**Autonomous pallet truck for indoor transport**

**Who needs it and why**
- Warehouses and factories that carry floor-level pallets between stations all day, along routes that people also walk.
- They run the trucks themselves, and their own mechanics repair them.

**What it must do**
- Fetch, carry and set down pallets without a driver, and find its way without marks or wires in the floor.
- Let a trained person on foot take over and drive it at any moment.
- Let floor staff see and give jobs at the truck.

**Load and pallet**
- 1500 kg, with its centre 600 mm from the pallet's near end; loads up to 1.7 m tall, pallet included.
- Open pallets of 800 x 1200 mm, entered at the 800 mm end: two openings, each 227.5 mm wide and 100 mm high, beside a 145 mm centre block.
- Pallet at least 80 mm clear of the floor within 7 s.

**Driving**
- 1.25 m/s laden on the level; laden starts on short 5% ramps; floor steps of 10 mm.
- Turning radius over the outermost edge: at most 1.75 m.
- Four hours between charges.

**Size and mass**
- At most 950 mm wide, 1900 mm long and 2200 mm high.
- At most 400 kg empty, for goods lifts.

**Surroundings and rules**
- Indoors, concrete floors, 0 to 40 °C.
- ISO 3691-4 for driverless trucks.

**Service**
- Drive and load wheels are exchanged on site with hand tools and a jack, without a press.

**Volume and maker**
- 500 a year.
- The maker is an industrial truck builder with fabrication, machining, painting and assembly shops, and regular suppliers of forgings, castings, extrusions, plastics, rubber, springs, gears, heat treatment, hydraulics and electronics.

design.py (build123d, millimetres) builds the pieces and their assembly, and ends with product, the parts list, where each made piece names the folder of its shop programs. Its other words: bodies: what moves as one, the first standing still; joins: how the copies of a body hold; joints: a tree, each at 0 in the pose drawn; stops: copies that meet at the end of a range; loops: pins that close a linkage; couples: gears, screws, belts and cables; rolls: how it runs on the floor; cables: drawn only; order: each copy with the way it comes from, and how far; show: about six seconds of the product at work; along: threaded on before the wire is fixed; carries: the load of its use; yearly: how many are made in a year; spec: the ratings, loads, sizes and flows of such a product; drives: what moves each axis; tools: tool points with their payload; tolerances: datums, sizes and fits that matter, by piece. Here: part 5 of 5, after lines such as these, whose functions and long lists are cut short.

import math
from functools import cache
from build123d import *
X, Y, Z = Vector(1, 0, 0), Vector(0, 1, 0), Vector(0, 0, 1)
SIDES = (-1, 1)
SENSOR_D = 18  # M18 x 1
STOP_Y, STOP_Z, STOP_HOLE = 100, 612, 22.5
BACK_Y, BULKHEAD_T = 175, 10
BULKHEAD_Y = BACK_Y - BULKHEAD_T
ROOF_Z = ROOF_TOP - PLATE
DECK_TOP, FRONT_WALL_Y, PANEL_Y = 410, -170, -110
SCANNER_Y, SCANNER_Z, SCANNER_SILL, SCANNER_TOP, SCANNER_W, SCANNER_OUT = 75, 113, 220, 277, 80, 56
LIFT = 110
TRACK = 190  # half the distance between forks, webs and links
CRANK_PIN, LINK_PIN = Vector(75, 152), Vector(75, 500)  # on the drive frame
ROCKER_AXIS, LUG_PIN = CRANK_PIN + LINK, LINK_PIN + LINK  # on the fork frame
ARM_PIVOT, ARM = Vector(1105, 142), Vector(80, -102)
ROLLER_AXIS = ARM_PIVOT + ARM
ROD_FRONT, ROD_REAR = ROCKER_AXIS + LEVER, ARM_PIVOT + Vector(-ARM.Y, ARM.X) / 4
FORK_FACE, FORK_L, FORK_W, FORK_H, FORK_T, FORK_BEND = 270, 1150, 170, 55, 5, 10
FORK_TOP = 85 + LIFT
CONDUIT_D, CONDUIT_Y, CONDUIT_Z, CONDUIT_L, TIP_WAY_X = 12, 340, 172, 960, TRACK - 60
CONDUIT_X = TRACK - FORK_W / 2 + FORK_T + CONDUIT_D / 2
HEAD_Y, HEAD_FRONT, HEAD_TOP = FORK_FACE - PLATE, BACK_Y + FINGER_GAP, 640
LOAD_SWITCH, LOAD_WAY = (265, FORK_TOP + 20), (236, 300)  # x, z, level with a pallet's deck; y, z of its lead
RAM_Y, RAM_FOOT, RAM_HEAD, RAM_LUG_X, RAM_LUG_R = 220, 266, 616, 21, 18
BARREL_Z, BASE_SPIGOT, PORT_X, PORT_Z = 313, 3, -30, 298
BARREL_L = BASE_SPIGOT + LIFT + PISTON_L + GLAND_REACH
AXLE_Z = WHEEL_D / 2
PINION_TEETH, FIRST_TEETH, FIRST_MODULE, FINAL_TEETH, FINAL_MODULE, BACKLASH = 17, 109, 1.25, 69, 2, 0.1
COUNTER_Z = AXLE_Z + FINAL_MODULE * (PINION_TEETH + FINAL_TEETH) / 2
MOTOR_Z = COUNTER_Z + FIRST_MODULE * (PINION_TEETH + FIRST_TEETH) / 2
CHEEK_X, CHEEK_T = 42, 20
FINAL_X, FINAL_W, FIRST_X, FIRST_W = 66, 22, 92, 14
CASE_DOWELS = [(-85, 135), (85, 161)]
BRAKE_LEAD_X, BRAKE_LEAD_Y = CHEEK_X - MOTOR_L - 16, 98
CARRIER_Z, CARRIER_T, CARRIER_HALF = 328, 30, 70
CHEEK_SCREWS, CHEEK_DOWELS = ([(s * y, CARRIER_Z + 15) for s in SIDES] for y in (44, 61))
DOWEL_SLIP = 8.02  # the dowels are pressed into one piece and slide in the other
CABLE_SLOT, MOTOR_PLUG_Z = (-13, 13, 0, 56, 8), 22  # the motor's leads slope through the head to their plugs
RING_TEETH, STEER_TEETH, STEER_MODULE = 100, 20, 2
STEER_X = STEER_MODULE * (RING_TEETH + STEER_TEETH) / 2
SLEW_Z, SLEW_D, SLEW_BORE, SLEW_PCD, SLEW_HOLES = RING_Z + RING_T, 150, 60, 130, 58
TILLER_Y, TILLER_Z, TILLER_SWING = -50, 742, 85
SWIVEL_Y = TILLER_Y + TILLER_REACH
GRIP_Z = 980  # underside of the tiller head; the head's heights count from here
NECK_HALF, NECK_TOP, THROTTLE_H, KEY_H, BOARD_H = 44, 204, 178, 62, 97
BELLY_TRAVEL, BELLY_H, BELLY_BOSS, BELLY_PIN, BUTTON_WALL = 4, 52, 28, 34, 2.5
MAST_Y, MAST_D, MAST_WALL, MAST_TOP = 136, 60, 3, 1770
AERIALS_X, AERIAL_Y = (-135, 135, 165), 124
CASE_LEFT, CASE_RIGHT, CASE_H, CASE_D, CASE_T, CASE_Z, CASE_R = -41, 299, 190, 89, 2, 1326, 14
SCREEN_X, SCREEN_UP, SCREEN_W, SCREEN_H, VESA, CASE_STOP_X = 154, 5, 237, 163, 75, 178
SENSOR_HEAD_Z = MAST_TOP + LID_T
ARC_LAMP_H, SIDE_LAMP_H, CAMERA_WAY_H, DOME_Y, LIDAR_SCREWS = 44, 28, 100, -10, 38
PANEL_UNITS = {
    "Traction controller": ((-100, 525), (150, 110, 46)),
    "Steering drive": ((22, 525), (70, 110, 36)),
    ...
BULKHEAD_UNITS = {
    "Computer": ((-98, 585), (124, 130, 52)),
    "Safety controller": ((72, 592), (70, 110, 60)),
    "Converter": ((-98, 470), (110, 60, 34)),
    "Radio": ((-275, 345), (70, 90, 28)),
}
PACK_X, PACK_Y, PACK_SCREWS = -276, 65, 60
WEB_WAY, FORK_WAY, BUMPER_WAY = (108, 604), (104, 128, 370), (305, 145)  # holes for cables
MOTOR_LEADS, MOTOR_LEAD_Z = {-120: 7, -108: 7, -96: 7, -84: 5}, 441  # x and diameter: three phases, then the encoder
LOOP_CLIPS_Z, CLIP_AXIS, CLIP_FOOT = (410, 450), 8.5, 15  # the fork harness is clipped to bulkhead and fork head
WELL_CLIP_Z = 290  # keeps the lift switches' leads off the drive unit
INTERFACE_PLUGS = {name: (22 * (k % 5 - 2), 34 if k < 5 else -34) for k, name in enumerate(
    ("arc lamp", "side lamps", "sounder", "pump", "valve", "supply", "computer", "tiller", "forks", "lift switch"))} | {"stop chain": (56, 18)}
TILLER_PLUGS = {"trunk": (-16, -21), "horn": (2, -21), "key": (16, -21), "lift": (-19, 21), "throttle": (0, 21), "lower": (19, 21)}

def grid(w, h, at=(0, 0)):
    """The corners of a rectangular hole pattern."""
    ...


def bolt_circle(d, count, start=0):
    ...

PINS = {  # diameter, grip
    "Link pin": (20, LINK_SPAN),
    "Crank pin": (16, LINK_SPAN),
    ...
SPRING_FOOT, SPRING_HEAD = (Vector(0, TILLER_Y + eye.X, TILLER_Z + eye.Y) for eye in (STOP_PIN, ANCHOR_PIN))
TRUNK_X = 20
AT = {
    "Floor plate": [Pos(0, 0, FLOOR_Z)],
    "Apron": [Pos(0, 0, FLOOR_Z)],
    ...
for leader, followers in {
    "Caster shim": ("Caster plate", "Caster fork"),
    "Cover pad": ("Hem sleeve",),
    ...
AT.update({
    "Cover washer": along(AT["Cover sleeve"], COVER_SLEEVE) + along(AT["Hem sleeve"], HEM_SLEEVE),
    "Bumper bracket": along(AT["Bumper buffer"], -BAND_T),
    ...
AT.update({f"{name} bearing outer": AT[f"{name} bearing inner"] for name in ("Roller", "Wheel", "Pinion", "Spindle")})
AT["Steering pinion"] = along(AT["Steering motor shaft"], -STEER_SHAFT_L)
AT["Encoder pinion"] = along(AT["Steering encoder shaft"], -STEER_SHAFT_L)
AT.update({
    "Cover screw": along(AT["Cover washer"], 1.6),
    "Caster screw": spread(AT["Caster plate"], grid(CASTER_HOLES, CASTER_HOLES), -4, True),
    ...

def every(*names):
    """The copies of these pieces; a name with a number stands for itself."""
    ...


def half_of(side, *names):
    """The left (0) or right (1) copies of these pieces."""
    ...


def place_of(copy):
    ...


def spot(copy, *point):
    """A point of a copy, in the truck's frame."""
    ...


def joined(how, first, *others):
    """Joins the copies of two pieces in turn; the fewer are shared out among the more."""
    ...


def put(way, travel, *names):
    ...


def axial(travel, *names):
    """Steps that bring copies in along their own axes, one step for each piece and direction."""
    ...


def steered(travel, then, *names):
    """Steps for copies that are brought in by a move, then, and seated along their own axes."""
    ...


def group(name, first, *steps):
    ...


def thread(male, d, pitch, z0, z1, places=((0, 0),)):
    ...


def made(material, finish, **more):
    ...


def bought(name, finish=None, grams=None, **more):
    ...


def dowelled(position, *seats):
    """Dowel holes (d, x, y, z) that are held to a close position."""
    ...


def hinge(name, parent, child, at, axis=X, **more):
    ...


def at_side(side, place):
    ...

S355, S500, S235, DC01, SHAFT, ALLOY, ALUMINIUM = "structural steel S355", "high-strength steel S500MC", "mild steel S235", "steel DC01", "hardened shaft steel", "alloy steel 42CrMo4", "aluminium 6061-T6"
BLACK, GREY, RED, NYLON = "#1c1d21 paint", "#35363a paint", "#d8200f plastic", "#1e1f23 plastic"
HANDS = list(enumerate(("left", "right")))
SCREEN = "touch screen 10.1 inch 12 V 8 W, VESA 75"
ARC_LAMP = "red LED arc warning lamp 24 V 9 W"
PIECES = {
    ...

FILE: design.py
    "Horn button nut": bought("panel nut M12 x 0.75", "nickel", threads=thread(False, 12, 0.75, 0, 2)),
    "Tiller board": made("FR4", "green"),
    "Tiller board screw": bought("TAPPING 2.9x9.5"),
    # Mast
    "Mast foot": made(S355, BLACK),
    "Mast": made(S235, BLACK),
    "Mast flange": made(S235, BLACK),
    "Mast screw": bought("ISO4762 M10x25"),
    "Aerial": bought("stud-mount Wi-Fi antenna M12", "black plastic", 25, threads=thread(True, 12, 1, 0, -12)),
    "Screen case front": made(DC01, GREY),
    "Screen case rim": made(DC01, GREY),
    "Screen bracket": made(DC01, GREY),
    "Screen case lid": made(DC01, GREY),
    "Screen": bought(SCREEN, "#101114 plastic", 900, threads=thread(False, 4, 0.7, 0, 8, grid(VESA, VESA))),
    "Screen glass": bought(SCREEN, "#7fc4e6 plastic", 200),
    "Screen post": bought("hex spacer M4 x 60, male and female", "zinc steel", threads=thread(True, 4, 0.7, 0, -9) + thread(False, 4, 0.7, 60, 52)),
    "Screen lid screw": bought("ISO7380 M4x8"),
    "Stop button": bought("emergency stop button 22 mm, two NC contacts 24 V 3 A", RED, 45, threads=thread(True, 22, 1, 0, -16)),
    "Stop button collar": bought("yellow collar for a 22 mm stop button", "yellow plastic", 4),
    "Stop button nut": bought("panel nut M22 x 1", "black plastic", 2, threads=thread(False, 22, 1, 0, 5)),
    "Sounder": bought("panel sounder 22 mm 24 V 90 dB", "black plastic", 25, threads=thread(True, 22, 1, 0, -24)),
    "Sounder nut": bought("panel nut M22 x 1", "black plastic", 2, threads=thread(False, 22, 1, 0, 5)),
    "Sensor head": made("aluminium 6063-T6", GREY),
    "Sensor head lid": made(S235, GREY),
    "Tie screw": bought("ISO4762 M6x140"),
    "Navigation lidar": bought("dome navigation lidar 12 V 7 W, 360 degrees, Ethernet", "#101114 plastic", 230, threads=thread(False, 4, 0.7, 0, 8, bolt_circle(LIDAR_SCREWS, 2))),
    "Lidar screw": bought("ISO7380 M4x14"),
    "Arc lamp": bought(ARC_LAMP, "black paint", 190),
    "Arc lamp lens": bought(ARC_LAMP, "#ff3a14 plastic", 40, material="PC"),
    "Camera bracket": made(DC01, GREY),
    "Pallet camera": bought("depth camera for pallet recognition, USB, 5 V 3 W", "#101114 plastic", 90),
    "Pallet camera screw": bought("ISO7380 M4x8"),
    "Side lamp": bought("LED indicator lamp 24 V 1 W", "white plastic", 25),
    "Fitting screw": bought("ISO7380 M4x8", "zinc steel"),
    # Electrics
    "Battery": bought("LiFePO4 battery 24 V 60 Ah with BMS, protection, thermistor, CAN and two handles", "#2b2d33 paint", 14000),
    "Battery clamp": made(S235, "zinc steel"),
    "Battery rod": bought("ROD M6x276"),
    "Battery nut": bought("ISO7040 M6"),
    "Charging socket": bought("keyed charging socket 24 V 50 A with pilot contacts", "grey plastic", 70),
    "Charging socket screw": bought("ISO7380 M4x12"),
    "Controller plate": made("aluminium 5052-H32", "aluminium"),
    "Controller plate screw": bought("ISO7380 M6x16"),
    "Insulating pad": made("silicone", "grey rubber"),
    "Traction controller": bought("brushless motor controller 24 V 150 A peak with pre-charge, brake output, safe torque off and CAN", "black plastic", 950),
    "Steering drive": bought("servo drive 24 V 30 A peak with safe torque off and CAN", "aluminium", 380),
    "Main contactor": bought("main contactor 24 V 200 A with mirror contact", "black plastic", 430),
    "Pump contactor": bought("pump contactor 24 V 80 A", "black plastic", 350),
    "Fuse block": bought("fuse block with 125 A main fuse, 50 A pump fuse, 60 A charging fuse, 25 A steering fuse and 10 A control fuse", "red plastic", 160),
    "Controller screw, thread lock": bought("ISO7380 M4x8"),
    "Computer": bought("fanless industrial computer 12 V 25 W with CAN, Ethernet and USB", "aluminium", 1000),
    "Safety controller": bought("two-channel safety controller 24 V 5 W with speed monitor, relay outputs and CANopen Safety", "yellow plastic", 350),
    "Converter": bought("isolated DC converter 24 V to 12 V 100 W", "aluminium", 320),
    "Radio": bought("Wi-Fi client 12 V 4 W with three antenna sockets", "blue paint", 220),
    "Unit screw": bought("ISO7380 M4x12"),
    "Interface board": made("FR4", "green"),
    "Board post": bought("hex spacer M3 x 10, male and female", "brass", threads=thread(True, 3, 0.5, 0, -6) + thread(False, 3, 0.5, 10, 2)),
    "Board screw": bought("ISO4762 M3x6"),
    "Lift switch": bought("inductive switch M18 24 V PNP", "nickel", 45, threads=thread(True, SENSOR_D, 1, 0, -40)),
    "Lift switch nut": bought("sensor lock nut M18 x 1", "nickel", threads=thread(False, SENSOR_D, 1, 0, 4)),
    # Cable ways
    "Web grommet": bought("open grommet for a hole of 44 in a wall of 12", "black rubber", material="rubber EPDM"),
    "Hose grommet": bought("open grommet for a hole of 44 in a wall of 10", "black rubber", material="rubber EPDM"),
    "Bulkhead grommet": bought("open grommet for a hole of 24 in a wall of 10", "black rubber", material="rubber EPDM"),
    "Deck grommet": bought("open grommet for a hole of 24 in a wall of 12", "black rubber", material="rubber EPDM"),
    "Scanner grommet": bought("open grommet for a hole of 30 in a wall of 6", "black rubber", material="rubber EPDM"),
    "Lead grommet": bought("open grommet for a hole of 14 in a wall of 12", "black rubber", material="rubber EPDM"),
    "Harness clip": bought("nylon P-clip 14", "black plastic", 2),
    "Harness clip screw": bought("ISO7380 M4x8"),
    "Motor lead clamp": bought("split strain-relief block for four cables", "black plastic", 20),
    "Lead clamp screw": bought("ISO7380 M4x16"),
    "Edge strip": bought("clip-on edge protector for 5 mm plate, 195 long", "black rubber", material="rubber EPDM"),
    "Cable tie": bought("cable tie 4 wide", "black plastic", 1, flexible=True),
}
for name, piece in PIECES.items():
    if "bought" not in piece:
        piece["folder"] = name.lower().replace(" ", "_")

# Circlipped pins are free to turn, and the key and the buttons move in their switches; each counts with what carries it
BODIES = {
    "frame": every("Floor plate"),
    "carrier": every("Carrier head", "Idle cheek", "Gear cheek", "Gear case", "Bearing cap", "Ring gear", "Slewing ring inner", "Steering stop peg-1", "Traction motor stator", "Brake",
                     "Wheel bearing outer", "Countershaft bearing outer", "Cheek screw", "Cheek dowel", "Case dowel", "Case screw", "Bearing cap screw", "Motor screw", "Brake screw", "Ring gear screw",
                     "Ring gear dowel", "Bearing retainer", "Retainer screw", "Needle bearing"),
    "drive wheel": every("Wheel shaft", "Wheel hub", "Drive tyre", "Tyre band", "Idle stub", "Wheel screw", "Wheel bearing inner", "Gear spacer", "Final gear", "Final gear key", "Wheel shaft circlip"),
    "countershaft": every("Countershaft", "First gear", "First gear key", "Countershaft washer", "Thrust washer", "Countershaft bearing inner"),
    "traction rotor": every("Traction motor rotor"),
    "steering pinion": every("Steering motor shaft", "Steering pinion", "Pinion set screw", "Pinion bearing inner", "Pinion circlip"),
    "encoder pinion": every("Steering encoder shaft", "Encoder pinion", "Encoder set screw"),
    "ram": every("Ram base", "Ram barrel", "Ram gland", "Wiper", "Hose fitting-2", "Ram bush-1"),
    "piston": every("Ram piston", "Piston seal", "Guide ring", "Ram bush-2"),
    "forks": every("Head plate", "Fork", "Fork nose", "Fork rib", "Fork conduit", "Pivot boss", "Pivot bush", "Head side", "Head cap", "Link lug", "Ram head lug", "Link bush-3", "Floating bush-3",
                   "Rocker shaft", "Rocker shaft circlip", "Fork tip sensor", "Load switch", "Fork sensor nut", "Lead grommet-2", "Lead grommet-3", "Lead grommet-4", "Harness clip-2",
                   "Harness clip screw-2", "Head doubler", "Ram head pin", "Ram head washer", "Ram head pin circlip"),
    "rocker": every("Rocker tube", "Crank", "Rocker bush", "Crank pin", "Crank pin circlip") + every("Link pin")[:2] + every("Grease nipple")[:2] + every("Link pin circlip")[:4],
    "tiller socket": every("Tiller socket", "Tiller spindle", "Spindle bearing inner", "Spindle circlip", "Tiller sensor hub", "Tiller collar", "Collar post", "Collar screw", "Tiller switch",
                           "Tiller switch screw", "Tiller pivot pin", "Tiller pivot pin circlip", "Tiller stop pin", "Tiller stop pin circlip", "Lower eye spacer", "Socket stop block", "Hub set screw"),
    "tiller": every("Tiller arm", "Tiller lug", "Tiller bush", "Tiller shield", "Tiller anchor pin", "Tiller anchor pin circlip", "Upper eye spacer", "Access plate", "Access plate screw, thread lock",
                    "Tiller front shell", "Tiller rear shell", "Grip screw", "Shell screw", "Throttle unit", "Throttle screw", "Tiller board", "Tiller board screw", "Key switch",
                    "Key switch nut", "Key", "Key ring", "Spare key", "Lift button", "Lift button nut", "Horn button", "Horn button nut", "Handlebar", "Cable tie"),
    "gas spring tube": every("Gas spring tube"),
    "gas spring rod": every("Gas spring rod"),
    "throttle": every("Throttle shaft", "Butterfly", "Butterfly clip"),
    "belly button": every("Belly plunger", "Belly button", "Belly pin"),
}
JOINTS = [
    hinge("steering", "frame", "carrier", (0, 0, SLEW_Z + 11), Z, range=[-90, 90]),
    hinge("traction", "carrier", "drive wheel", (0, 0, AXLE_Z)),
    hinge("countershaft", "carrier", "countershaft", (FINAL_X, 0, COUNTER_Z)),
    hinge("traction rotor", "carrier", "traction rotor", (0, 0, MOTOR_Z)),
    hinge("steering pinion", "frame", "steering pinion", (STEER_X, 0, DECK_TOP), Z),
    hinge("encoder pinion", "frame", "encoder pinion", (-STEER_X, 0, DECK_TOP), Z),
    hinge("ram foot", "frame", "ram", (0, RAM_Y, RAM_FOOT)),
    {"name": "lift", "type": "slide", "on": "ram", "moves": "piston", "at": [0, RAM_Y, BARREL_Z + BARREL_L], "axis": list(Z), "range": [-LIFT, 0]},
    hinge("ram head", "piston", "forks", (0, RAM_Y, RAM_HEAD)),
    hinge("rocker", "frame", "rocker", (0, CRANK_PIN.X, CRANK_PIN.Y)),
    hinge("tiller swivel", "frame", "tiller socket", (0, SWIVEL_Y, ROOF_Z), Z, range=[-90, 90], holds_by=["Tiller sensor-1", "Tiller sensor hub-1"]),
    hinge("tiller", "tiller socket", "tiller", (0, TILLER_Y, TILLER_Z), range=[0, TILLER_SWING], holds_by="hand"),
    hinge("gas spring eye", "tiller socket", "gas spring rod", SPRING_FOOT),
    {"name": "gas spring", "type": "slide", "on": "gas spring rod", "moves": "gas spring tube", "at": list(SPRING_HEAD), "axis": list((SPRING_HEAD - SPRING_FOOT).normalized())},
    hinge("throttle", "tiller", "throttle", (0, TILLER_Y, GRIP_Z + THROTTLE_H), range=[-30, 30], holds_by="hand"),
    {"name": "belly button", "type": "slide", "on": "tiller", "moves": "belly button", "at": [0, TILLER_Y, GRIP_Z + NECK_TOP], "axis": list(-Z), "range": [0, BELLY_TRAVEL], "holds_by": ["Throttle unit-1", "Belly plunger-1"]},
]
LOOPS = [
    {"between": ["rocker", "forks"], "at": [0, ROCKER_AXIS.X, ROCKER_AXIS.Y], "axis": list(X)},
    {"between": ["gas spring tube", "tiller"], "at": list(SPRING_HEAD), "axis": list(X)},
]
for side, hand in HANDS:
    BODIES.update({
        f"{hand} upper link": half_of(side, "Upper link", "Link tie") + every("Link pin")[2 + side::2] + every("Grease nipple")[2 + side::2] + [f"Link pin circlip-{k + 2 * side}" for k in (5, 6, 9, 10)],
        f"{hand} push rod": half_of(side, "Push rod", "Rod eye", "Adjusting eye", "Rod lock nut") + every("Eye bush")[side::2],
        f"{hand} roller arm": half_of(side, "Roller arm", "Arm pivot", "Pivot roll pin", "Lever pin", "Lever pin circlip", "Roller axle", "Axle roll pin", "Roller washer", "Roller bearing inner"),
        f"{hand} roller": half_of(side, "Roller hub", "Roller tyre", "Roller bearing outer"),
        f"{hand} caster": half_of(side, "Caster fork"),
        f"{hand} caster wheel": half_of(side, "Caster wheel"),
    })
    JOINTS += [
        hinge(f"{hand} upper link", "frame", f"{hand} upper link", at_side(side, LINK_PIN)),
        hinge(f"{hand} push rod", "rocker", f"{hand} push rod", at_side(side, ROD_FRONT)),
        hinge(f"{hand} roller arm", "forks", f"{hand} roller arm", at_side(side, ARM_PIVOT)),
        hinge(f"{hand} roller", f"{hand} roller arm", f"{hand} roller", at_side(side, ROLLER_AXIS)),
        hinge(f"{hand} caster", "frame", f"{hand} caster", AT["Caster plate"][side].position, Z),
        hinge(f"{hand} caster wheel", f"{hand} caster", f"{hand} caster wheel", AT["Caster wheel"][side].position),
    ]
    LOOPS += [
        {"between": [f"{hand} upper link", "forks"], "at": at_side(side, LUG_PIN), "axis": list(X)},
        {"between": [f"{hand} push rod", f"{hand} roller arm"], "at": at_side(side, ROD_REAR), "axis": list(X)},
    ]

JOINS = [
    # MIG welds
    *joined("weld", "Floor plate", "Apron", "Skirt", "Bulkhead", "Web", "Front wall", "Battery tray"),
    *joined("weld", "Bulkhead", "Apron", "Web", "Deck", "Top plate", "Ram foot lug", "Bulkhead rib", "Lift switch bracket"),
    *joined("weld", "Ram foot lug", "Bulkhead rib"),
    *joined("weld", "Web", "Deck", "Front wall", "Top plate"),
    *joined("weld", "Apron", "Scanner pad"),
    *joined("weld", "Bumper hoop", "Bumper bracket"),
    *joined("weld", "Scanner bracket", "Scanner housing", "Scanner stay"),
    *joined("weld", "Scanner housing", "Scanner stay"),
    *joined("weld", "Head plate", "Fork", "Fork rib", "Head side", "Head cap", "Link lug", "Ram head lug"),
    *joined("weld", "Head cap", "Head side", "Ram head lug"),
    *joined("weld", "Head doubler", "Head side", "Head plate"),
    *joined("weld", "Fork", "Fork nose", "Fork rib", "Pivot boss", "Fork conduit"),
    *joined("weld", "Rocker tube", "Crank"),
    *joined("weld", "Link tie", "Upper link"),
    *joined("weld", "Push rod", "Rod eye"),
    *joined("weld", "Ram base", "Ram barrel"),
    *joined("weld", "Tiller socket", "Tiller spindle", "Socket stop block"),
    *joined("weld", "Tiller lug", "Tiller arm", "Tiller shield"),
    *joined("weld", "Tiller arm", "Handlebar"),
    *joined("weld", "Mast", "Mast foot", "Mast flange", "Screen case rim"),
    *joined("weld", "Screen case rim", "Screen case front", "Screen bracket"),
    # Bushes, bearings, dowels, gears and the tyre
    *[[f"{bush}-{k + 1}", seat, "press"] for side, bush in enumerate(("Link bush", "Floating bush")) for k, seat in enumerate(half_of(side, "Web", "Web", "Link lug"))],
    *[[f"Ram bush-{k + 1}", seat, "press"] for k, seat in enumerate(every("Ram base", "Ram piston"))],
    *[[f"Eye bush-{k + 1}", seat, "press"] for k, seat in enumerate(every("Adjusting eye", "Rod eye"))],
    *[[f"Steering stop peg-{k + 1}", seat, "press"] for k, seat in enumerate(every("Ring gear", "Deck", "Deck"))],
    *joined("press", "Top plate", "Swivel stop peg"),
    *joined("press", "Rocker tube", "Rocker bush"),
    *joined("press", "Pivot boss", "Pivot bush"),
    *joined("press", "Tiller lug", "Tiller bush"),
    *joined("press", "Roller arm", "Pivot roll pin", "Axle roll pin"),
    *joined("press", "Roller hub", "Roller bearing outer"),
    *joined("press", "Wheel shaft", "Wheel bearing inner-2", "Final gear"),
    *joined("press", "Idle stub", "Wheel bearing inner-1"),
    *joined("press", "Wheel hub", "Tyre band"),
    *joined("press", "Countershaft", "Countershaft bearing inner", "First gear"),
    *joined("press", "Carrier head", "Cheek dowel", "Ring gear dowel"),
    *joined("press", "Gear cheek", "Case dowel", "Needle bearing"),
    *joined("press", "Pinion cup", "Pinion bearing outer"),
    *joined("press", "Spindle housing", "Spindle bearing outer"),
    *joined("press", "Belly plunger", "Belly pin"),
    *joined("press", "Ram gland", "Wiper"),
    # Clips and ties. Circlips are opened with pliers
    *[join for name in PINS for join in joined("snap", name, f"{name} circlip")],
    *[[axle, clip, "snap"] for axle, clip in zip(every("Idle stub", "Wheel shaft"), every("Wheel shaft circlip"))],
    *joined("snap", "Tiller spindle", "Spindle circlip"),
    *joined("snap", "Steering pinion", "Pinion circlip"),
    *joined("snap", "Throttle shaft", "Butterfly clip"),
    *joined("snap", "Ram piston", "Guide ring"),
    *joined("clamp", "Controller plate", "Edge strip"),
    *joined("tie", "Cable tie", "Handlebar"),
    *joined("linked", "Key ring", "Key", "Spare key"),
    # Self-adhesive parts
    *joined("glue", "Apron", "Cover pad"),
]


def bearing(name, number, travel):
    """Both rings of a bearing, along its axis."""
    rings = [f"{name} bearing {part}-{number}" for part in ("inner", "outer")]
    return put(Plane(place_of(rings[0])).z_dir * math.copysign(1, travel), abs(travel), *rings)


def running_gear(side, hand):
    """Builds a load roller, its arm and its push rod."""
    own = lambda *names: half_of(side, *names)
    return [
        group(f"{hand} roller", own("Roller hub", "Roller tyre"), *[bearing("Roller", 2 * side + k, 20) for k in (1, 2)], *axial(10, *own("Roller washer"))),
        group(f"{hand} push rod", own("Push rod")[0], put(Y, 20, *own("Rod eye")), group(f"{hand} eye", own("Adjusting eye")[0], *axial(40, *own("Rod lock nut"))),
              put(-Plane(AT["Push rod"][side]).z_dir, 40, f"@{hand} eye"), *axial(30, *every("Eye bush")[side::2])),
        group(f"{hand} running gear", own("Roller arm")[0], put((0, ARM.X, ARM.Y), 80, f"@{hand} roller"), *axial(140, *own("Roller axle")), *axial(45, *own("Axle roll pin")),
              put(-Y, 80, f"@{hand} push rod"), *axial(110, *own("Lever pin")), *axial(40, *own("Lever pin circlip"))),
    ]


# Each weldment is reamed and coated before anything else goes onto it. Machine screws get medium thread lock, but for those next to ABS.
# Cranks, webs and lugs are welded on a jig, with spacers between their eyes.
# Bearing and final gear go onto the wheel shaft while its flange stands on the press's bed.
ORDER = [
    # Drive frame
    {"put": every("Floor plate")},
    put(Z, 20, "Web"), put(Y, 20, "Bulkhead"), put(Z, 300, "Deck"), put(-Y, 60, "Front wall"), put(Z, 20, "Top plate"), put(Y, 20, "Ram foot lug"), put(Z, 30, "Battery tray"),
    put(Y, 70, "Bulkhead rib"), put(-Z, 120, "Lift switch bracket"), put(-Z, 20, "Skirt"), put(-Y, 400, "Apron"), *axial(20, "Scanner pad"),
    *steered(-16.5, Y * 160, *every("Link bush")[:2], *every("Floating bush")[:2]), *axial(25, "Web grommet", "Hose grommet", "Bulkhead grommet", "Deck grommet", "Scanner grommet", "Lead grommet-1"),
    put(-Y, 60, "Obstacle camera", "Safety scanner"), *steered(60, -Z * 280, "Camera screw", "Safety scanner screw"),
    # Electrics on the bulkhead
    *axial(60, *BULKHEAD_UNITS, "Charging socket"), *axial(70, "Unit screw", "Charging socket screw"), *axial(30, "Board post", "Interface board", "Board screw"),
    *axial(25, "Harness clip-1", "Harness clip screw-1"), *steered(25, -Z * 300, "Harness clip-3", "Harness clip screw-3"), *axial(-40, "Lift switch"), *axial(40, "Lift switch nut"),
    # Drive unit
    {"put": every("Steering encoder", "Steering encoder shaft"), "path": [[0, 0, 35], [0, -260, 0]]}, *axial(30, "Encoder screw"), *axial(-25, "Encoder pinion"), *steered(22, -Z * 400, "Encoder set screw"),
    group("wheel", "Wheel hub", put(X, 80, "Drive tyre", "Tyre band")),
    group("idle stub", "Idle stub", bearing("Wheel", 1, 25), *axial(15, "Wheel shaft circlip-1")),
    group("gear cheek", "Gear cheek", *axial(25, "Case dowel", "Needle bearing"), put(-X, 60, "Wheel shaft"), bearing("Wheel", 2, 50), *axial(40, "Bearing retainer", "Retainer screw", "Gear spacer"),
          put(Z, 15, "Final gear key"), *axial(40, "Final gear", "Wheel shaft circlip-2")),
    group("countershaft", "Countershaft", put(Z, 20, "First gear key"), *axial(40, "First gear", "Countershaft washer"), bearing("Countershaft", 1, 25), *axial(-20, "Thrust washer")),
    group("drive unit", "Carrier head", *axial(25, "Cheek dowel", "Ring gear dowel"), put(X, 25, "@gear cheek"),
          put(-X, 205, "Traction motor stator", "Traction motor rotor"), *axial(40, "Motor screw"), put(-X, 100, "Idle cheek"), *axial(50, "Cheek screw", "Brake", "Brake screw"),
          put(X, 50, "@countershaft"), put(X, 70, "Gear case"), *axial(85, "Case screw"),
          {"put": ["@wheel"], "path": [[-5.5, 0, 0], [0, 0, -200]]}, put(-X, 80, "@idle stub"), *axial(110, "Wheel screw"), *axial(30, "Bearing cap", "Bearing cap screw"),
          *axial(30, "Ring gear", "Steering stop peg-1"), put(Z, 30, "Slewing ring inner", "Slewing ring outer"), *axial(70, "Ring gear screw")),
    put(-Z, 420, "@drive unit"), *axial(35, "Slewing ring screw"), *axial(40, "Steering stop peg-2", "Steering stop peg-3"),
    group("pinion cup", "Pinion cup", bearing("Pinion", 1, 60)),
    {"put": ["@pinion cup"], "path": [[0, 0, -8], [12, 0, 0], [0, -60, 0], [0, 0, -50], [150, 0, 0]]}, *axial(30, "Pinion cup screw"),
    group("steering motor", every("Steering motor", "Steering motor shaft"), *axial(-40, "Steering pinion"), *axial(20, "Pinion set screw")),
    {"put": ["@steering motor"], "path": [[0, 0, 67], [0, -260, 0]]}, *steered(200, -Y * 260, "Steering screw"),
    {"put": every("Pinion circlip"), "path": [[0, 0, -12], [22, 0, 0], [0, 0, -340]]},
    *axial(-20, "Caster shim"), *[put(-Z, 90, *half_of(side, "Caster plate", "Caster fork", "Caster wheel")) for side, _ in HANDS], *axial(30, "Caster screw"),
    # Fork frame and linkage
    *[step for side, hand in HANDS for step in running_gear(side, hand)],
    group("linkage", "Rocker tube", *[put(way, 70, f"Crank-{k}") for k, way in ((2, -X), (1, -X), (3, X), (4, X))], *axial(40, "Rocker bush"),
          *[put(Y, 80, f"@{hand} running gear") for _, hand in HANDS], put(-X, 70, "Crank pin-1"), put(X, 70, "Crank pin-2"), *axial(15, "Crank pin circlip")),
    *[group(f"{hand} upper link", f"Link tie-{side + 1}", *[put(X * s, 20, plate) for s, plate in zip(SIDES, half_of(side, "Upper link"))]) for side, hand in HANDS],
    group("fork frame", "Head plate", put(Y, 20, "Fork"), put(-Z, 70, "Fork conduit"), put(-Z, 70, "Fork rib"), put(-Z, 50, "Pivot boss"), put(-Z, 50, "Fork nose"),
          put(-Y, 20, "Link lug"), put(-Y, 20, "Ram head lug"), put(-Y, 20, "Head side"), put(-Y, 70, "Head doubler"), put(Z, 20, "Head cap"), *axial(-30, "Link bush-3", "Floating bush-3"),
          *axial(25, "Pivot bush", *every("Lead grommet")[1:], "Harness clip-2", "Harness clip screw-2"),
          put(-Z, 160, "@linkage"), *axial(510, "Rocker shaft"), *axial(15, "Rocker shaft circlip"), put(-X, 180, "Arm pivot-1"), put(X, 180, "Arm pivot-2"), *axial(50, "Pivot roll pin"),
          *[put(-Y, 80, f"@{hand} upper link") for _, hand in HANDS], *axial(80, *every("Link pin")[4:]), *axial(30, *every("Link pin circlip")[8:]),
          *axial(55, "Fork tip sensor", "Load switch"), *axial(50, "Fork sensor nut")),
    group("gland", "Ram gland", *axial(30, "Wiper")),
    group("piston", "Ram piston", *axial(-25, "Guide ring", "Piston seal"), *axial(40, "Ram bush-2")),
    group("ram", "Ram base", put(Z, 20, "Ram barrel"), *axial(40, "Ram bush-1"), put(Z, 60, "@piston"), put(Z, 210, "@gland"), *axial(20, "Hose fitting-2")),
    put(Y, 100, "@ram"), *axial(80, "Ram pin"), *axial(15, "Ram pin circlip"),
    put(Y, 250, "@fork frame"), *axial(-70, *every("Link pin")[:2]), *axial(70, *every("Link pin")[2:4]), *steered(4.5, -Z * 160, *every("Link pin circlip")[:4]),
    *steered(4.5, -Y * 320, *every("Link pin circlip")[4:8]), *axial(490, "Ram head pin"), *axial(15, "Ram head washer", "Ram head pin circlip"),
    *steered(10, -Z * 160, *every("Grease nipple")[:2]), *axial(70, *every("Grease nipple")[2:]),
    {"put": every("Power pack"), "path": [[0, -30, 0], [0, 0, 90], [-160, 0, 0]]}, *axial(35, "Power pack screw", "Hose fitting-1"),
    # Tiller
    group("socket", "Tiller socket", put(-Z, 20, "Tiller spindle"), put(-Z, 20, "Socket stop block"), put(Y, 60, "Tiller switch"), *axial(20, "Tiller switch screw", "Collar post")),
    group("swivel", "Spindle housing", bearing("Spindle", 1, 20), bearing("Spindle", 2, 20)),
    *axial(25, "Swivel stop peg"), put(Z, 100, "@swivel"), *axial(25, "Housing screw"), put(Z, 110, "@socket"), *steered(35, -Y * 260, "Spindle circlip"),
    {"put": every("Tiller sensor", "Tiller sensor hub"), "path": [[0, 0, -35], [0, -260, 0]]}, *steered(40, -Y * 260, "Tiller sensor screw"), *axial(15, "Hub set screw"),
    group("tiller arm", "Tiller arm", put(-Z, 20, "Tiller lug"), put(-Y, 30, "Tiller shield"), put(Z, 30, "Handlebar"), put(-X, 15, "Tiller bush-1"), put(X, 15, "Tiller bush-2"),
          put(-Z, 230, "Gas spring tube", "Gas spring rod"), *[{"put": [copy], "path": [[0, 0, 25], [-5 * s, 4.5, 0], [0, 0, 100]]} for s, copy in zip(SIDES, every("Upper eye spacer"))],
          *axial(100, "Tiller anchor pin"), *axial(15, "Tiller anchor pin circlip"), put(Y, 90, "Lower eye spacer")),
    put(Z, 120, "Tiller collar"), {"put": ["@tiller arm"], "path": [[0, 0, 14], [0, -16, 0], [0, 0, 100]]},
    # The collar is slid up the arm while the pins go in.
    *[{**step, "aside": {"Tiller collar-1": [0, 0, 90]}} for step in axial(110, "Tiller pivot pin", "Tiller stop pin") + axial(15, "Tiller pivot pin circlip", "Tiller stop pin circlip")],
    {"put": every("Cable tie"), "in_place": "tied"}, *axial(20, "Collar screw", "Access plate", "Access plate screw, thread lock"),
    {"group": "throttle", "steps": [{"put": every("Throttle unit", "Throttle shaft", "Belly plunger")}, *axial(55, "Butterfly"), put(-Z, 15, "Butterfly clip")]},
    group("rear shell", "Tiller rear shell", *axial(40, "Lift button", "Lift button nut", "Horn button", "Horn button nut", "Tiller board", "Tiller board screw"), put(-Y, 50, "@throttle"), *axial(30, "Throttle screw")),
    group("front shell", "Tiller front shell", put(-Y, 40, "Key switch", "Key"), *axial(45, "Key switch nut")),
    put(Y, 70, "@rear shell"), put(-Y, 70, "@front shell"), *axial(55, "Shell screw", "Grip screw"), put(Z, 60, "Belly button"), *axial(50, "Belly pin"),
    put(-Y, 20, "Spare key"), {"put": every("Key ring"), "in_place": "opened"},
    # Mast
    group("sensor head lid", "Sensor head lid", *axial(20, "Navigation lidar", "Lidar screw")),
    group("mast", "Mast", put(-Z, 20, "Mast foot"), put(Z, 570, "Screen case rim-1"), put(Z, 470, "Screen case rim-2"), put(Y, 80, "Screen bracket"), put(-Y, 20, "Screen case front"), put(Z, 20, "Mast flange"),
          *axial(45, "Stop button collar-3", "Stop button-3", "Sounder"), *axial(35, "Stop button nut-3", "Sounder nut"),
          put(-Y, 40, "Screen", "Screen glass"), *axial(70, "Screen post"), put(Y, 20, "Screen case lid"), *axial(20, "Screen lid screw", "Aerial", "Sensor head"),
          put(-Y, 20, "Arc lamp", "Arc lamp lens"), *axial(20, "Camera bracket", "Side lamp", "Fitting screw", "Pallet camera", "Pallet camera screw"),
          put(Z, 20, "@sensor head lid"), *axial(150, "Tie screw")),
    put(Z, 20, "@mast"), *axial(35, "Mast screw"),
    # Controllers, battery, bumper, scanners and cover
    group("controller plate", "Controller plate", *axial(20, "Insulating pad", *PANEL_UNITS), *axial(60, "Controller screw, thread lock"),
          {"put": every("Edge strip"), "path": [[0, 0, 10], [0, 20, 0]]}, put(Y, 20, "Motor lead clamp"), *axial(25, "Lead clamp screw")),
    put(-Y, 80, "@controller plate"), *axial(25, "Controller plate screw"),
    {"put": every("Battery"), "path": [[0, 0, 90], [20, 0, 0], [0, 0, 85], [200, 0, 0]]}, *axial(25, "Battery rod", "Battery clamp", "Battery nut"),
    group("bumper", "Bumper hoop", put(Z, 40, "Bumper bracket"), put(Z, 40, "Edge rail", "Safety edge"), *axial(20, "Edge screw")),
    *axial(-90, "Bumper buffer"), put(-Z, 90, "@bumper"), *axial(20, "Bumper screw"),
    *[step for side, hand in HANDS for step in (
        group(f"{hand} scanner", f"Scanner bracket-{side + 1}", *axial(70, f"Scanner housing-{side + 1}"), put(-Z, 170, f"Scanner stay-{side + 1}"),
              put(-Z, 170, f"Side scanner-{side + 1}"), *axial(20, *half_of(side, "Scanner screw"))),
        put(X * SIDES[side], 30, f"@{hand} scanner"))],
    *axial(80, "Scanner housing screw"), *axial(20, "Cover pad"),
    group("cover", "Cover", *axial(45, *every("Stop button collar")[:2], *every("Stop button")[:2], *every("Stop button nut")[:2])),
    put(-Y, 480, "@cover"), *axial(30, "Cover sleeve", "Hem sleeve", "Cover washer", "Cover screw"),
]


def lead(d, *corners, finish="black rubber"):
    """A cable through corners (x, y, z), bent to 4.5 diameters where there is room. A body's name holds for the corners after it."""
    body, way = "frame", []
    for corner in corners:
        if isinstance(corner, str):
            body = corner
        else:
            way.append((body, Vector(*corner)))
    runs = [b[1] - a[1] for a, b in zip(way, way[1:])]
    through = [(*way[0], runs[0])]
    for k, ((body, corner), before, after) in enumerate(zip(way[1:], runs, runs[1:])):
        room = min(before.length * (0.95 if k == 0 else 0.48), after.length * (0.95 if k == len(runs) - 2 else 0.48))
        back = min(4.5 * d * math.tan(math.radians(before.get_angle(after)) / 2), room)
        through += [(body, corner - before.normalized() * back, before), (body, corner + after.normalized() * back, after)]
    through.append((*way[-1], runs[-1]))
    return {"d": d, "finish": finish, "through": [[body, list(point), list(run.normalized())] for body, point, run in through]}


def plug(name, out):
    """A plug of the interface board, and the first corner in front of it."""
    return [spot("Interface board-1", *INTERFACE_PLUGS[name], z) for z in (1.6, out)]


def tiller_plug(name):
    return [spot("Tiller board-1", *TILLER_PLUGS[name], z) for z in (22, 1.6)]


def side_bay(side, lane):
    """Up the rear corner of a side bay, and in through the web."""
    return [(side * 300, 134 + 6 * side + lane, 380), (side * 240, 140 + lane, 560), (side * 225, 124, 608 + lane), (side * 172, 110, 608 + lane)]


def service_loop(side):
    """Slack under a stop button, so that the cover slides forward far enough to unplug it."""
    button = every("Stop button")[side > 0]
    return [spot(button, -10, 0, -26), spot(button, -60, 0, -26), (side * 222, 40, 510), (side * 222, STOP_Y + 22, 510), (side * 212, STOP_Y + 4, 596)]


def mast_lane(k, *heights):
    """One of eight lanes inside the mast."""
    x, y = bolt_circle(26, 8)[k]
    return [(x, MAST_Y + y, z) for z in heights]


def fork_loop(lane):
    """From the interface board through deck and bulkhead, then in a free bow from clip to clip."""
    x, y, z = FORK_WAY[0] + lane, *FORK_WAY[1:]
    start = plug("forks", 0)[0]
    rise, fall = BACK_Y + CLIP_AXIS, HEAD_Y - CLIP_AXIS
    return [(x, *start[1:]), (x, y, start[2]), (x, y, z), (x, rise, z), (x, rise, z + 105), "forks", (x, fall, z + 160), (x, fall, z - 35)]


def from_lift_switch(number, lane):
    """Up the bulkhead's inner face, clear of the turning drive unit, and through the deck."""
    tail, x, y = spot(f"Lift switch-{number}", 0, 0, -46), FORK_WAY[0] + lane, FORK_WAY[1] - 5.5
    wall = BULKHEAD_Y - CLIP_AXIS
    return [tail, (x - 4, *tail[1:]), (x, wall, tail[2] + 45), (x, wall, WELL_CLIP_Z + 30), (x, y, WELL_CLIP_Z + 65), (x, y, DECK_TOP + 12)]


def to_motor(x, y, z):
    """Down through the slewing ring, where the lead twists, and over the motor to its plug."""
    return ["carrier", (x, y, z), (x, y + 67, z - 46.5), (x, y + 67, MOTOR_Z + MOTOR_PLUG_Z)]


def up_spindle(x, y, z):
    """One of four lanes inside the tiller's spindle."""
    return [(x, SWIVEL_Y + y, z), "tiller socket", (x, SWIVEL_Y + y, 715)]


def safety_plug(x, z, out=30):
    """A plug on the safety controller's front, and the first corner in front of it."""
    face = BULKHEAD_Y - BULKHEAD_UNITS["Safety controller"][1][2]
    return [(x, face, z), (x, face - out, z)]


PLUS, STOP_CHAIN = "red rubber", "yellow rubber"

# Supply rails
#   24 V power, 125 A fuse: battery -> fuse block -> main contactor -> traction controller (47 A, 130 A peak).
#     16 mm2, with the returns joined at the traction controller. The key's second pole switches the battery's output on.
#   24 V pump, 50 A fuse behind the main contactor: pump contactor -> power pack (45 A), 16 mm2.
#   24 V steering, 25 A fuse behind the main contactor: steering drive (11 A, 16 A peak), 2.5 mm2.
#   24 V charging, 60 A fuse: socket (50 A) -> fuse block -> battery, 16 mm2, with its return to the battery's plug.
#   24 V control, 10 A fuse: converter, safety controller with the three scanners and the brake, interface board (2 A) and, through it, the tiller board.
#   12 V, 8 A, from the isolated converter: computer, and through its leads the screen, lidar, cameras and radio.
# Drivers and inputs
#   Traction motor and its encoder's first channel: traction controller, through the slewing ring. Steering motor, its encoder and the tiller's angle: steering drive.
#   Pump contactor, lowering valve, lamps, sounder, fork tip sensors, load switch and upper lift switch: interface board.
#   Throttle, key switch, horn and lift buttons, and the belly switch's NO contact: tiller board.
#   CAN joins computer, safety controller, absolute steering encoder, both drives, battery and both boards; the steering drive takes its zero from that encoder.
# Stop chain, in yellow leads
#   Into the safety controller: three stop buttons, safety scanner, safety edge, both tiller switches, the belly switch's NC contacts, the throttle's neutral contact,
#     the traction encoder's second channel and the charging socket's pilot. It also reads steering encoder, side scanners and lower lift switch.
#   Out of it, each on two channels: main contactor, safe torque off of both drives, the brake's coil, and the supply of lowering valve and pump contactor.
#     It feeds the brake only while the traction controller asks for that; without current the springs close it.
#   Speed and steering angle choose the safety scanner's field: 1.3 m past the bumper from 0.8 m/s up. From 1.25 m/s the laden truck stops in 0.75 m on the level.
#     The computer's map limits driverless descents to 0.9 m/s.
#     Forks first, or steered past 45 degrees, no point of the driverless truck's bumper moves faster than 0.3 m/s.
#   By hand, it drives while the left tiller switch is made. Until the right one is made too, it drives toward the operator only with the steering
#     within 5 degrees of straight: so the belly button always reaches him before the bumper does.
CABLES = [
    # Hydraulic hose
    lead(11, spot("Hose fitting-1", 0, 0, 24), (PACK_X + 20, PACK_Y + 10, PORT_Z), (-126, 120, PORT_Z), (-114, RAM_Y, PORT_Z), "ram", spot("Hose fitting-2", 0, 0, 24)),
    # Power
    lead(8, (239, -124, 388), (239, -124, 458), (172, -128, 458), finish=PLUS),
    lead(8, (85, -130, 468), (85, -130, 516), finish=PLUS),
    lead(8, (99, -130, 516), (99, -130, 468), finish=PLUS),
    lead(8, (150, -130, 468), (150, -130, 516), finish=PLUS),
    lead(8, (85, -151, 516), (85, -151, 440), (-45, -151, 440), (-45, -151, 476), finish=PLUS),
    lead(8, (239, -130, 380), (239, -186, 380), (-70, -186, 380), (-70, -186, 432), (-70, -150, 476)),
    lead(8, (150, -159, 535), (150, -192, 535), (150, -192, 360), (-260, -190, 360), (-260, -105, 300), spot("Power pack-1", 16, -170, 107), finish=PLUS),
    lead(8, (-155, -150, 476), (-155, -150, 436), (-250, -150, 436), (-292, -105, 330), spot("Power pack-1", -16, -170, 107)),
    lead(4, (72, -124, 460), (40, -124, 460), (40, -124, 476), finish=PLUS),
    lead(4, (-46, -126, 476), (-46, -126, 458), (6, -126, 458), (6, -126, 476)),
    # Charging: plus, return and pilot
    lead(8, (292, BULKHEAD_Y, 330), (292, 146, 330), (204, 146, 330), (204, -139, 330), (204, -139, 456), (172, -139, 456), finish=PLUS),
    lead(8, (292, BULKHEAD_Y, 340), (292, 146, 340), (204, 146, 340), (204, -20, 340), (204, -20, 436), (230, -108, 436), (230, -108, 388)),
    lead(3, (299, BULKHEAD_Y, 335), (299, 152, 335), (280, 154, 380), (228, 150, 556), (222, 116, 598), (165, 112, 598), (135, 140, 598), (107, 140, 598), finish=STOP_CHAIN),
    # Traction motor: three phases and the encoder, then brake and second encoder channel
    *[lead(d, (x, -146, 476), (x, -146, MOTOR_LEAD_Z), (x, -68, MOTOR_LEAD_Z), (x + 30, -60, 545), (*lane[:2], 545), *to_motor(*lane), finish=colour)
      for (x, d), lane, colour in zip(MOTOR_LEADS.items(), ((-8, 7, 354), (0, 7, 354), (8, 7, 354), (-4, -3, 351)), ("orange rubber",) * 3 + ("grey rubber",))],
    lead(5, *safety_plug(70, 556, 60), (62, 10, 505), (4, -3, 505), *to_motor(4, -3, 351), finish=STOP_CHAIN),
    lead(4, "carrier", (BRAKE_LEAD_X, 44, MOTOR_Z), (BRAKE_LEAD_X, BRAKE_LEAD_Y, MOTOR_Z), (0, BRAKE_LEAD_Y, MOTOR_Z), (0, 82, MOTOR_Z)),
    # Steering motor, its encoder, and the absolute encoder
    lead(6, (18, -140, 476), (18, -140, 447), (24, -50, 447), (36, -8, 538), (78, -8, 538), finish="orange rubber"),
    lead(4, (28, -140, 476), (28, -140, 447), (36, -40, 447), (46, 8, 546), (78, 8, 546), finish="grey rubber"),
    lead(5, spot("Steering encoder-1", 0, 0, 62), (-STEER_X, 0, 520), (-40, 66, 530), (80, 70, 570), (80, 105, 570)),
    # Control supply, and its return to the traction controller
    lead(4, (72, -135, 454), (42, -135, 440), (42, -90, 440), (54, -40, 428), (54, 70, 428), (-70, 100, 428), (-70, 146, 428), (-70, 146, 446), finish=PLUS),
    lead(4, (-140, -140, 476), (-140, -140, 441), (-140, -80, 441), (-64, -60, 428), (-64, 60, 428), (-90, 100, 428), (-90, 146, 428), (-90, 146, 446)),
    lead(5, (-98, 146, 488), (-98, 146, 526)),
    lead(5, *plug("supply", 40), (-8, 115, 450), (-8, 150, 460), (-43, 150, 460)),
    lead(5, (-43, 140, 478), (-16, 140, 478), (-16, 96, 478), (60, 112, 478), (60, 112, 543)),
    # CAN, Ethernet and the stop chain
    lead(4, *plug("computer", 56), (-120, 99, 440), (-120, 121, 490), (-120, 121, 526), finish="purple rubber"),
    lead(4, (-103, 113, 615), (-103, -135, 615), (-103, -135, 568), finish="purple rubber"),
    lead(4, (-40, -135, 568), (-40, -135, 592), (0, -135, 592), (0, -135, 568), finish="purple rubber"),
    lead(4, (232, -90, 388), (232, -90, 550), (206, -146, 590), (20, -146, 590), (20, -146, 568), finish="purple rubber"),
    lead(4, (92, 105, 615), (92, -135, 615), (92, -135, 568), finish=STOP_CHAIN),
    lead(4, (48, 105, 622), (48, -80, 622), (36, -135, 615), (36, -135, 568), finish=STOP_CHAIN),
    lead(4, *safety_plug(42, 631, 150), (-60, -90, 625), (-60, -135, 615), (-60, -135, 568), finish=STOP_CHAIN),
    lead(4, *plug("stop chain", 34), (126, 114, 556), (107, 114, 556), finish=STOP_CHAIN),
    lead(4, (37, 117, 560), (-36, 117, 560), finish="purple rubber"),
    lead(5, *safety_plug(96, 556, 34), (74, 71, 484), (74, -40, 440), (8, -85, 434), (8, -150, 433), (8, -199, 420), (84, -199, 330), (84, -187, 215), (58, -187, 215), finish=STOP_CHAIN),
    lead(4, *plug("pump", 85), (150, 56, 615), (150, -135, 615), (150, -135, 568)),
    lead(4, *plug("valve", 72), (-110, 76, 495), (-190, 5, 495), (-240, 0, 470), (-300, 57, 340), spot("Power pack-1", -24, -8, 146)),
    lead(4, *from_lift_switch(1, 2.5), (112, 100, 440), *plug("lift switch", 36)[::-1]),
    lead(4, *from_lift_switch(2, -2.5), (92, 112, 460), (88, 112, 520), (88, 112, 543)),
    lead(5, (0, -200, 300), (0, -200, 420), (-20, -150, 433), (-20, -95, 434), (-52, -50, 440), (-56, 90, 470), (-60, 121, 500), (-60, 121, 526), finish="green rubber"),
    lead(4, *service_loop(-1), (-178, STOP_Y, 596), (-150, 78, 596), (48, 78, 596), (48, 105, 596), finish=STOP_CHAIN),
    lead(4, *service_loop(1), (165, STOP_Y, 596), (135, 118, 590), (107, 118, 590), finish=STOP_CHAIN),
    *[lead(4, (s * 387, SCANNER_Y, 190), (s * 387, SCANNER_Y, 146), (s * 334, SCANNER_Y, 146), (s * 334, SCANNER_Y, 220), (s * 333, 135 + 5 * s, 280), *side_bay(s, 0), *end)
      for s, end in ((-1, [(-150, 72, 608), (62, 72, 608), (62, 105, 608)]), (1, [(135, 122, 608), (107, 122, 608)]))],
    # The safety edge's lead lies in a bow, for the bumper's stroke
    lead(4, (369, 214, 43), (355, 240, 43), (305, 240, 55), (*BUMPER_WAY, 80), (*BUMPER_WAY, 300), *side_bay(1, 6), (135, 130, 618), (107, 130, 618), finish=STOP_CHAIN),

    # Radio and aerials
    lead(4, (-290, 150, 378), (-285, 150, 420), *side_bay(-1, -6)[1:3], (-190, 114, 602), (-160, 122, 602), finish="green rubber"),
    *[lead(3, (-276 + 8 * k, 150, 378), (-270 + 8 * k, 150, 420), *side_bay(-1, 4 + 3 * k)[1:], (-165, 90 - 3 * k, 648), (x, 90 - 3 * k, 650), (x, AERIAL_Y, 650), spot(f"Aerial-{k + 1}", 0, 0, -12))
      for k, x in enumerate(AERIALS_X)],
    # Fork sensors
    lead(4, *fork_loop(0), (125, 232, LOAD_WAY[1]), (200, *LOAD_WAY), (LOAD_SWITCH[0], *LOAD_WAY), (LOAD_SWITCH[0], 203, 260), spot("Load switch-1", 0, 0, -66), spot("Load switch-1", 0, 0, -46)),
    *[lead(4, *fork_loop(4.8 * s), *([(TIP_WAY_X, 250, 290)] if s > 0 else [(70, 253, 290), (70, 253, 250), (-TIP_WAY_X, 253, 250)]), (s * TIP_WAY_X, 253, 200),
           *[(s * x, y, CONDUIT_Z) for x, y in ((TIP_WAY_X, 234), (TIP_WAY_X, 290), (CONDUIT_X, 330), (CONDUIT_X, 1335), (TRACK, 1340))], spot(sensor, 0, 0, -46))
      for s, sensor in zip(SIDES, every("Fork tip sensor"))],
    # Mast
    lead(5, (-36, 136, 625), *mast_lane(4, 625, 1830), (0, MAST_Y + DOME_Y, 1880), spot("Navigation lidar-1", 0, 0, 0), finish="green rubber"),
    lead(4, (-36, 145, 610), *mast_lane(3, 610, 1830), spot("Pallet camera-1", 0, 0, -66), spot("Pallet camera-1", 0, 0, 0)),
    lead(5, (-36, 149, 595), *mast_lane(2, 595, CASE_Z + 4), (34, MAST_Y + 5, CASE_Z + 4), (SCREEN_X, 150, CASE_Z + SCREEN_UP), spot("Screen-1", 0, 0, 0)),
    lead(4, (37, 145, 615), *mast_lane(1, 615, CASE_Z - 1), (45, MAST_Y, CASE_Z - 1), (CASE_STOP_X, MAST_Y, CASE_Z + 20), spot("Stop button-3", 0, 0, -32), finish=STOP_CHAIN),
    lead(4, *plug("sounder", 19), *mast_lane(0, 528, CASE_Z - 6), (CASE_STOP_X, MAST_Y, CASE_Z - 6), spot("Sounder-1", 0, 0, -24)),
    lead(4, *plug("arc lamp", 32), *mast_lane(6, 508, SENSOR_HEAD_Z + ARC_LAMP_H), spot("Arc lamp-1", 0, 0, 0)),
    *[lead(3, *plug("side lamps", 28), *mast_lane(lane, 518, SENSOR_HEAD_Z + SIDE_LAMP_H), spot(lamp, 0, 0, 0)) for lane, lamp in zip((5, 7), every("Side lamp"))],
    # Tiller
    lead(5, *plug("tiller", 95), (30, 62, 560), *up_spindle(0.5, 3.5, 565), (12, -4, 750), "tiller", (TRUNK_X, -36, 775), (TRUNK_X, -36, 840), (TRUNK_X, -60, 880),
         (TRUNK_X, -60, 1020), *tiller_plug("trunk")),
    lead(3, (246, -90, 388), (246, -90, 560), (215, -48, 560), (76, -44, 568), *up_spindle(0.5, -4.5, 568), (14, -12, 750), "tiller", (25, -36, 775), (25, -36, 840), (26, -62, 880),
         (26, -62, 1018), (24, -40, 1026), spot("Key switch-1", 4, 0, -50), spot("Key switch-1", 4, 0, -26)),
    lead(3, *safety_plug(66, 580, 60), *up_spindle(4, -1.5, 574), *[spot("Tiller switch-2", 4, 0, z) for z in (37, 11)], finish=STOP_CHAIN),
    lead(3, "tiller socket", *[spot(f"Tiller switch-{k}", -2, 4, z) for k, z in ((2, 11), (2, 18), (1, 60), (1, 11))], finish=STOP_CHAIN),
    lead(4, *safety_plug(44, 574, 24), (-12, 62, 570), *up_spindle(-3.5, -1, 570), (-14, -6, 750), "tiller", (-25, -36, 775), (-25, -36, 840), (-26, -61, 880), (-26, -61, 1090),
         spot("Throttle unit-1", 4, -34, -7), spot("Throttle unit-1", 4, -14, -7), finish=STOP_CHAIN),
    lead(3, (-6, -124, 568), (-6, -124, 612), (0, SWIVEL_Y - 33, 612)),
    lead(3, "tiller", spot("Key switch-1", 0, 0, -26), spot("Key switch-1", 0, 0, -38), *tiller_plug("key")),
    lead(3, "tiller", spot("Throttle unit-1", 12, -14, 0), spot("Throttle unit-1", 12, -44, 0), *tiller_plug("throttle")),
    *[lead(3, "tiller", spot(button, 0, 0, -18), spot(button, 0, 0, -38), *tiller_plug(name)) for button, name in zip(every("Lift button", "Horn button"), ("lower", "lift", "horn"))],
]

product = {
    "name": "Autonomous pallet truck",
    "yearly": 500,
    "pieces": PIECES,
    "bodies": BODIES,
    "joins": JOINS,
    "joints": JOINTS,
    "loops": LOOPS,
    "stops": [
        {"joint": "lift", "at": 0, "between": ["Ram piston-1", "Ram gland-1"]},
        {"joint": "lift", "at": -LIFT, "between": ["Ram piston-1", "Ram base-1"]},
        *[{"joint": "tiller", "at": angle, "between": ["Tiller lug-1", "Tiller stop pin-1"]} for angle in (0, TILLER_SWING)],
        *[{"joint": "tiller swivel", "at": 90 * s, "between": ["Socket stop block-1", copy]} for s, copy in zip(SIDES, every("Swivel stop peg"))],
        *[{"joint": "belly button", "at": travel, "between": ["Belly plunger-1", "Throttle unit-1"]} for travel in (0, BELLY_TRAVEL)],
    ],
    "couples": [
        {"follows": "countershaft", "drive": "traction", "ratio": -FINAL_TEETH / PINION_TEETH, "between": ["Countershaft-1", "Final gear-1"]},
        {"follows": "traction rotor", "drive": "countershaft", "ratio": -FIRST_TEETH / PINION_TEETH, "between": ["Traction motor rotor-1", "First gear-1"]},
        {"follows": "steering pinion", "drive": "steering", "ratio": -RING_TEETH / STEER_TEETH, "between": ["Steering pinion-1", "Ring gear-1"]},
        {"follows": "encoder pinion", "drive": "steering", "ratio": -RING_TEETH / STEER_TEETH, "between": ["Encoder pinion-1", "Ring gear-1"]},
    ],
    "drives": [
        # 0.64 N m x 200 x 0.85, with the peak limited by the drive; the pegs meet 4 degrees past the range
        {"joint": "steering", "by": ["Steering motor-1", "Steering motor shaft-1"], "rated": 105, "peak": 150, "speed": 90},
        {"joint": "traction", "by": ["Traction motor stator-1", "Traction motor rotor-1"], "rated": 70, "peak": 190, "speed": 680, "brake": True},
        {"joint": "lift", "by": ["Ram barrel-1", "Ram piston-1"], "rated": 20600, "peak": 23500, "speed": 20, "brake": True},
    ],
    "tools": [{"on": f"Fork-{side + 1}", "at": [SIDES[side] * TRACK, FORK_FACE + 600, FORK_TOP], "payload_kg": 750} for side, _ in HANDS],
    "carries": [{"on": every("Fork"), "newtons": 14715}],
    "rolls": {"along": list(-Y), "driven_by": "traction", "wheels": [["traction", "Drive tyre-1"], *([f"{hand} roller", f"Roller tyre-{side + 1}"] for side, hand in HANDS),
                                                                     *([f"{hand} caster wheel", f"Caster wheel-{side + 1}"] for side, hand in HANDS)]},
    "tolerances": {
        "Carrier head": dowelled(0.022, *[(8, s * (CHEEK_X - 6), y, z - CARRIER_Z) for s in SIDES for y, z in CHEEK_DOWELS]),
        "Gear cheek": dowelled(0.03, *[(DOWEL_SLIP, *place, 6) for place in CHEEK_DOWELS], *[(8, *place, 6) for place in CASE_DOWELS]),
        "Idle cheek": dowelled(0.02, *[(DOWEL_SLIP, *place, 6) for place in CHEEK_DOWELS]),
        "Gear case": dowelled(0.024, *[(DOWEL_SLIP, *place, 6) for place in CASE_DOWELS]),
    },
    "cables": CABLES,
    "order": ORDER,
    "show": [
        {"move": {"lift": -LIFT}, "seconds": 1},
        {"move": {"traction": -450}, "seconds": 1.4},
        {"move": {"lift": 0}, "seconds": 1.2},
        {"move": {"traction": 0}, "seconds": 1.4},
        {"move": {"tiller": 50}, "seconds": 0.6},
        {"move": {"steering": 60, "tiller swivel": 60}, "seconds": 0.8},
        {"move": {"steering": -45, "tiller swivel": -45}, "seconds": 1.2},
        {"move": {"steering": 0, "tiller swivel": 0}, "seconds": 0.6},
        {"move": {"tiller": 0}, "seconds": 0.6},
    ],
    "spec": {"size": [842, 1700, 1970], "grams": 335000, "volts": 24, "watts": 300, "run_hours": 4, "use": "indoor vehicle", "celsius": [0, 40], "loads": [{"in": "Ram barrel-1", "bar": 135}],
             "flows": [{"of": "oil", "bar": 135, "in": spot("Hose fitting-2", 0, 0, 20), "out": [0, RAM_Y, BARREL_Z + 50], "bore": 5}]},
}
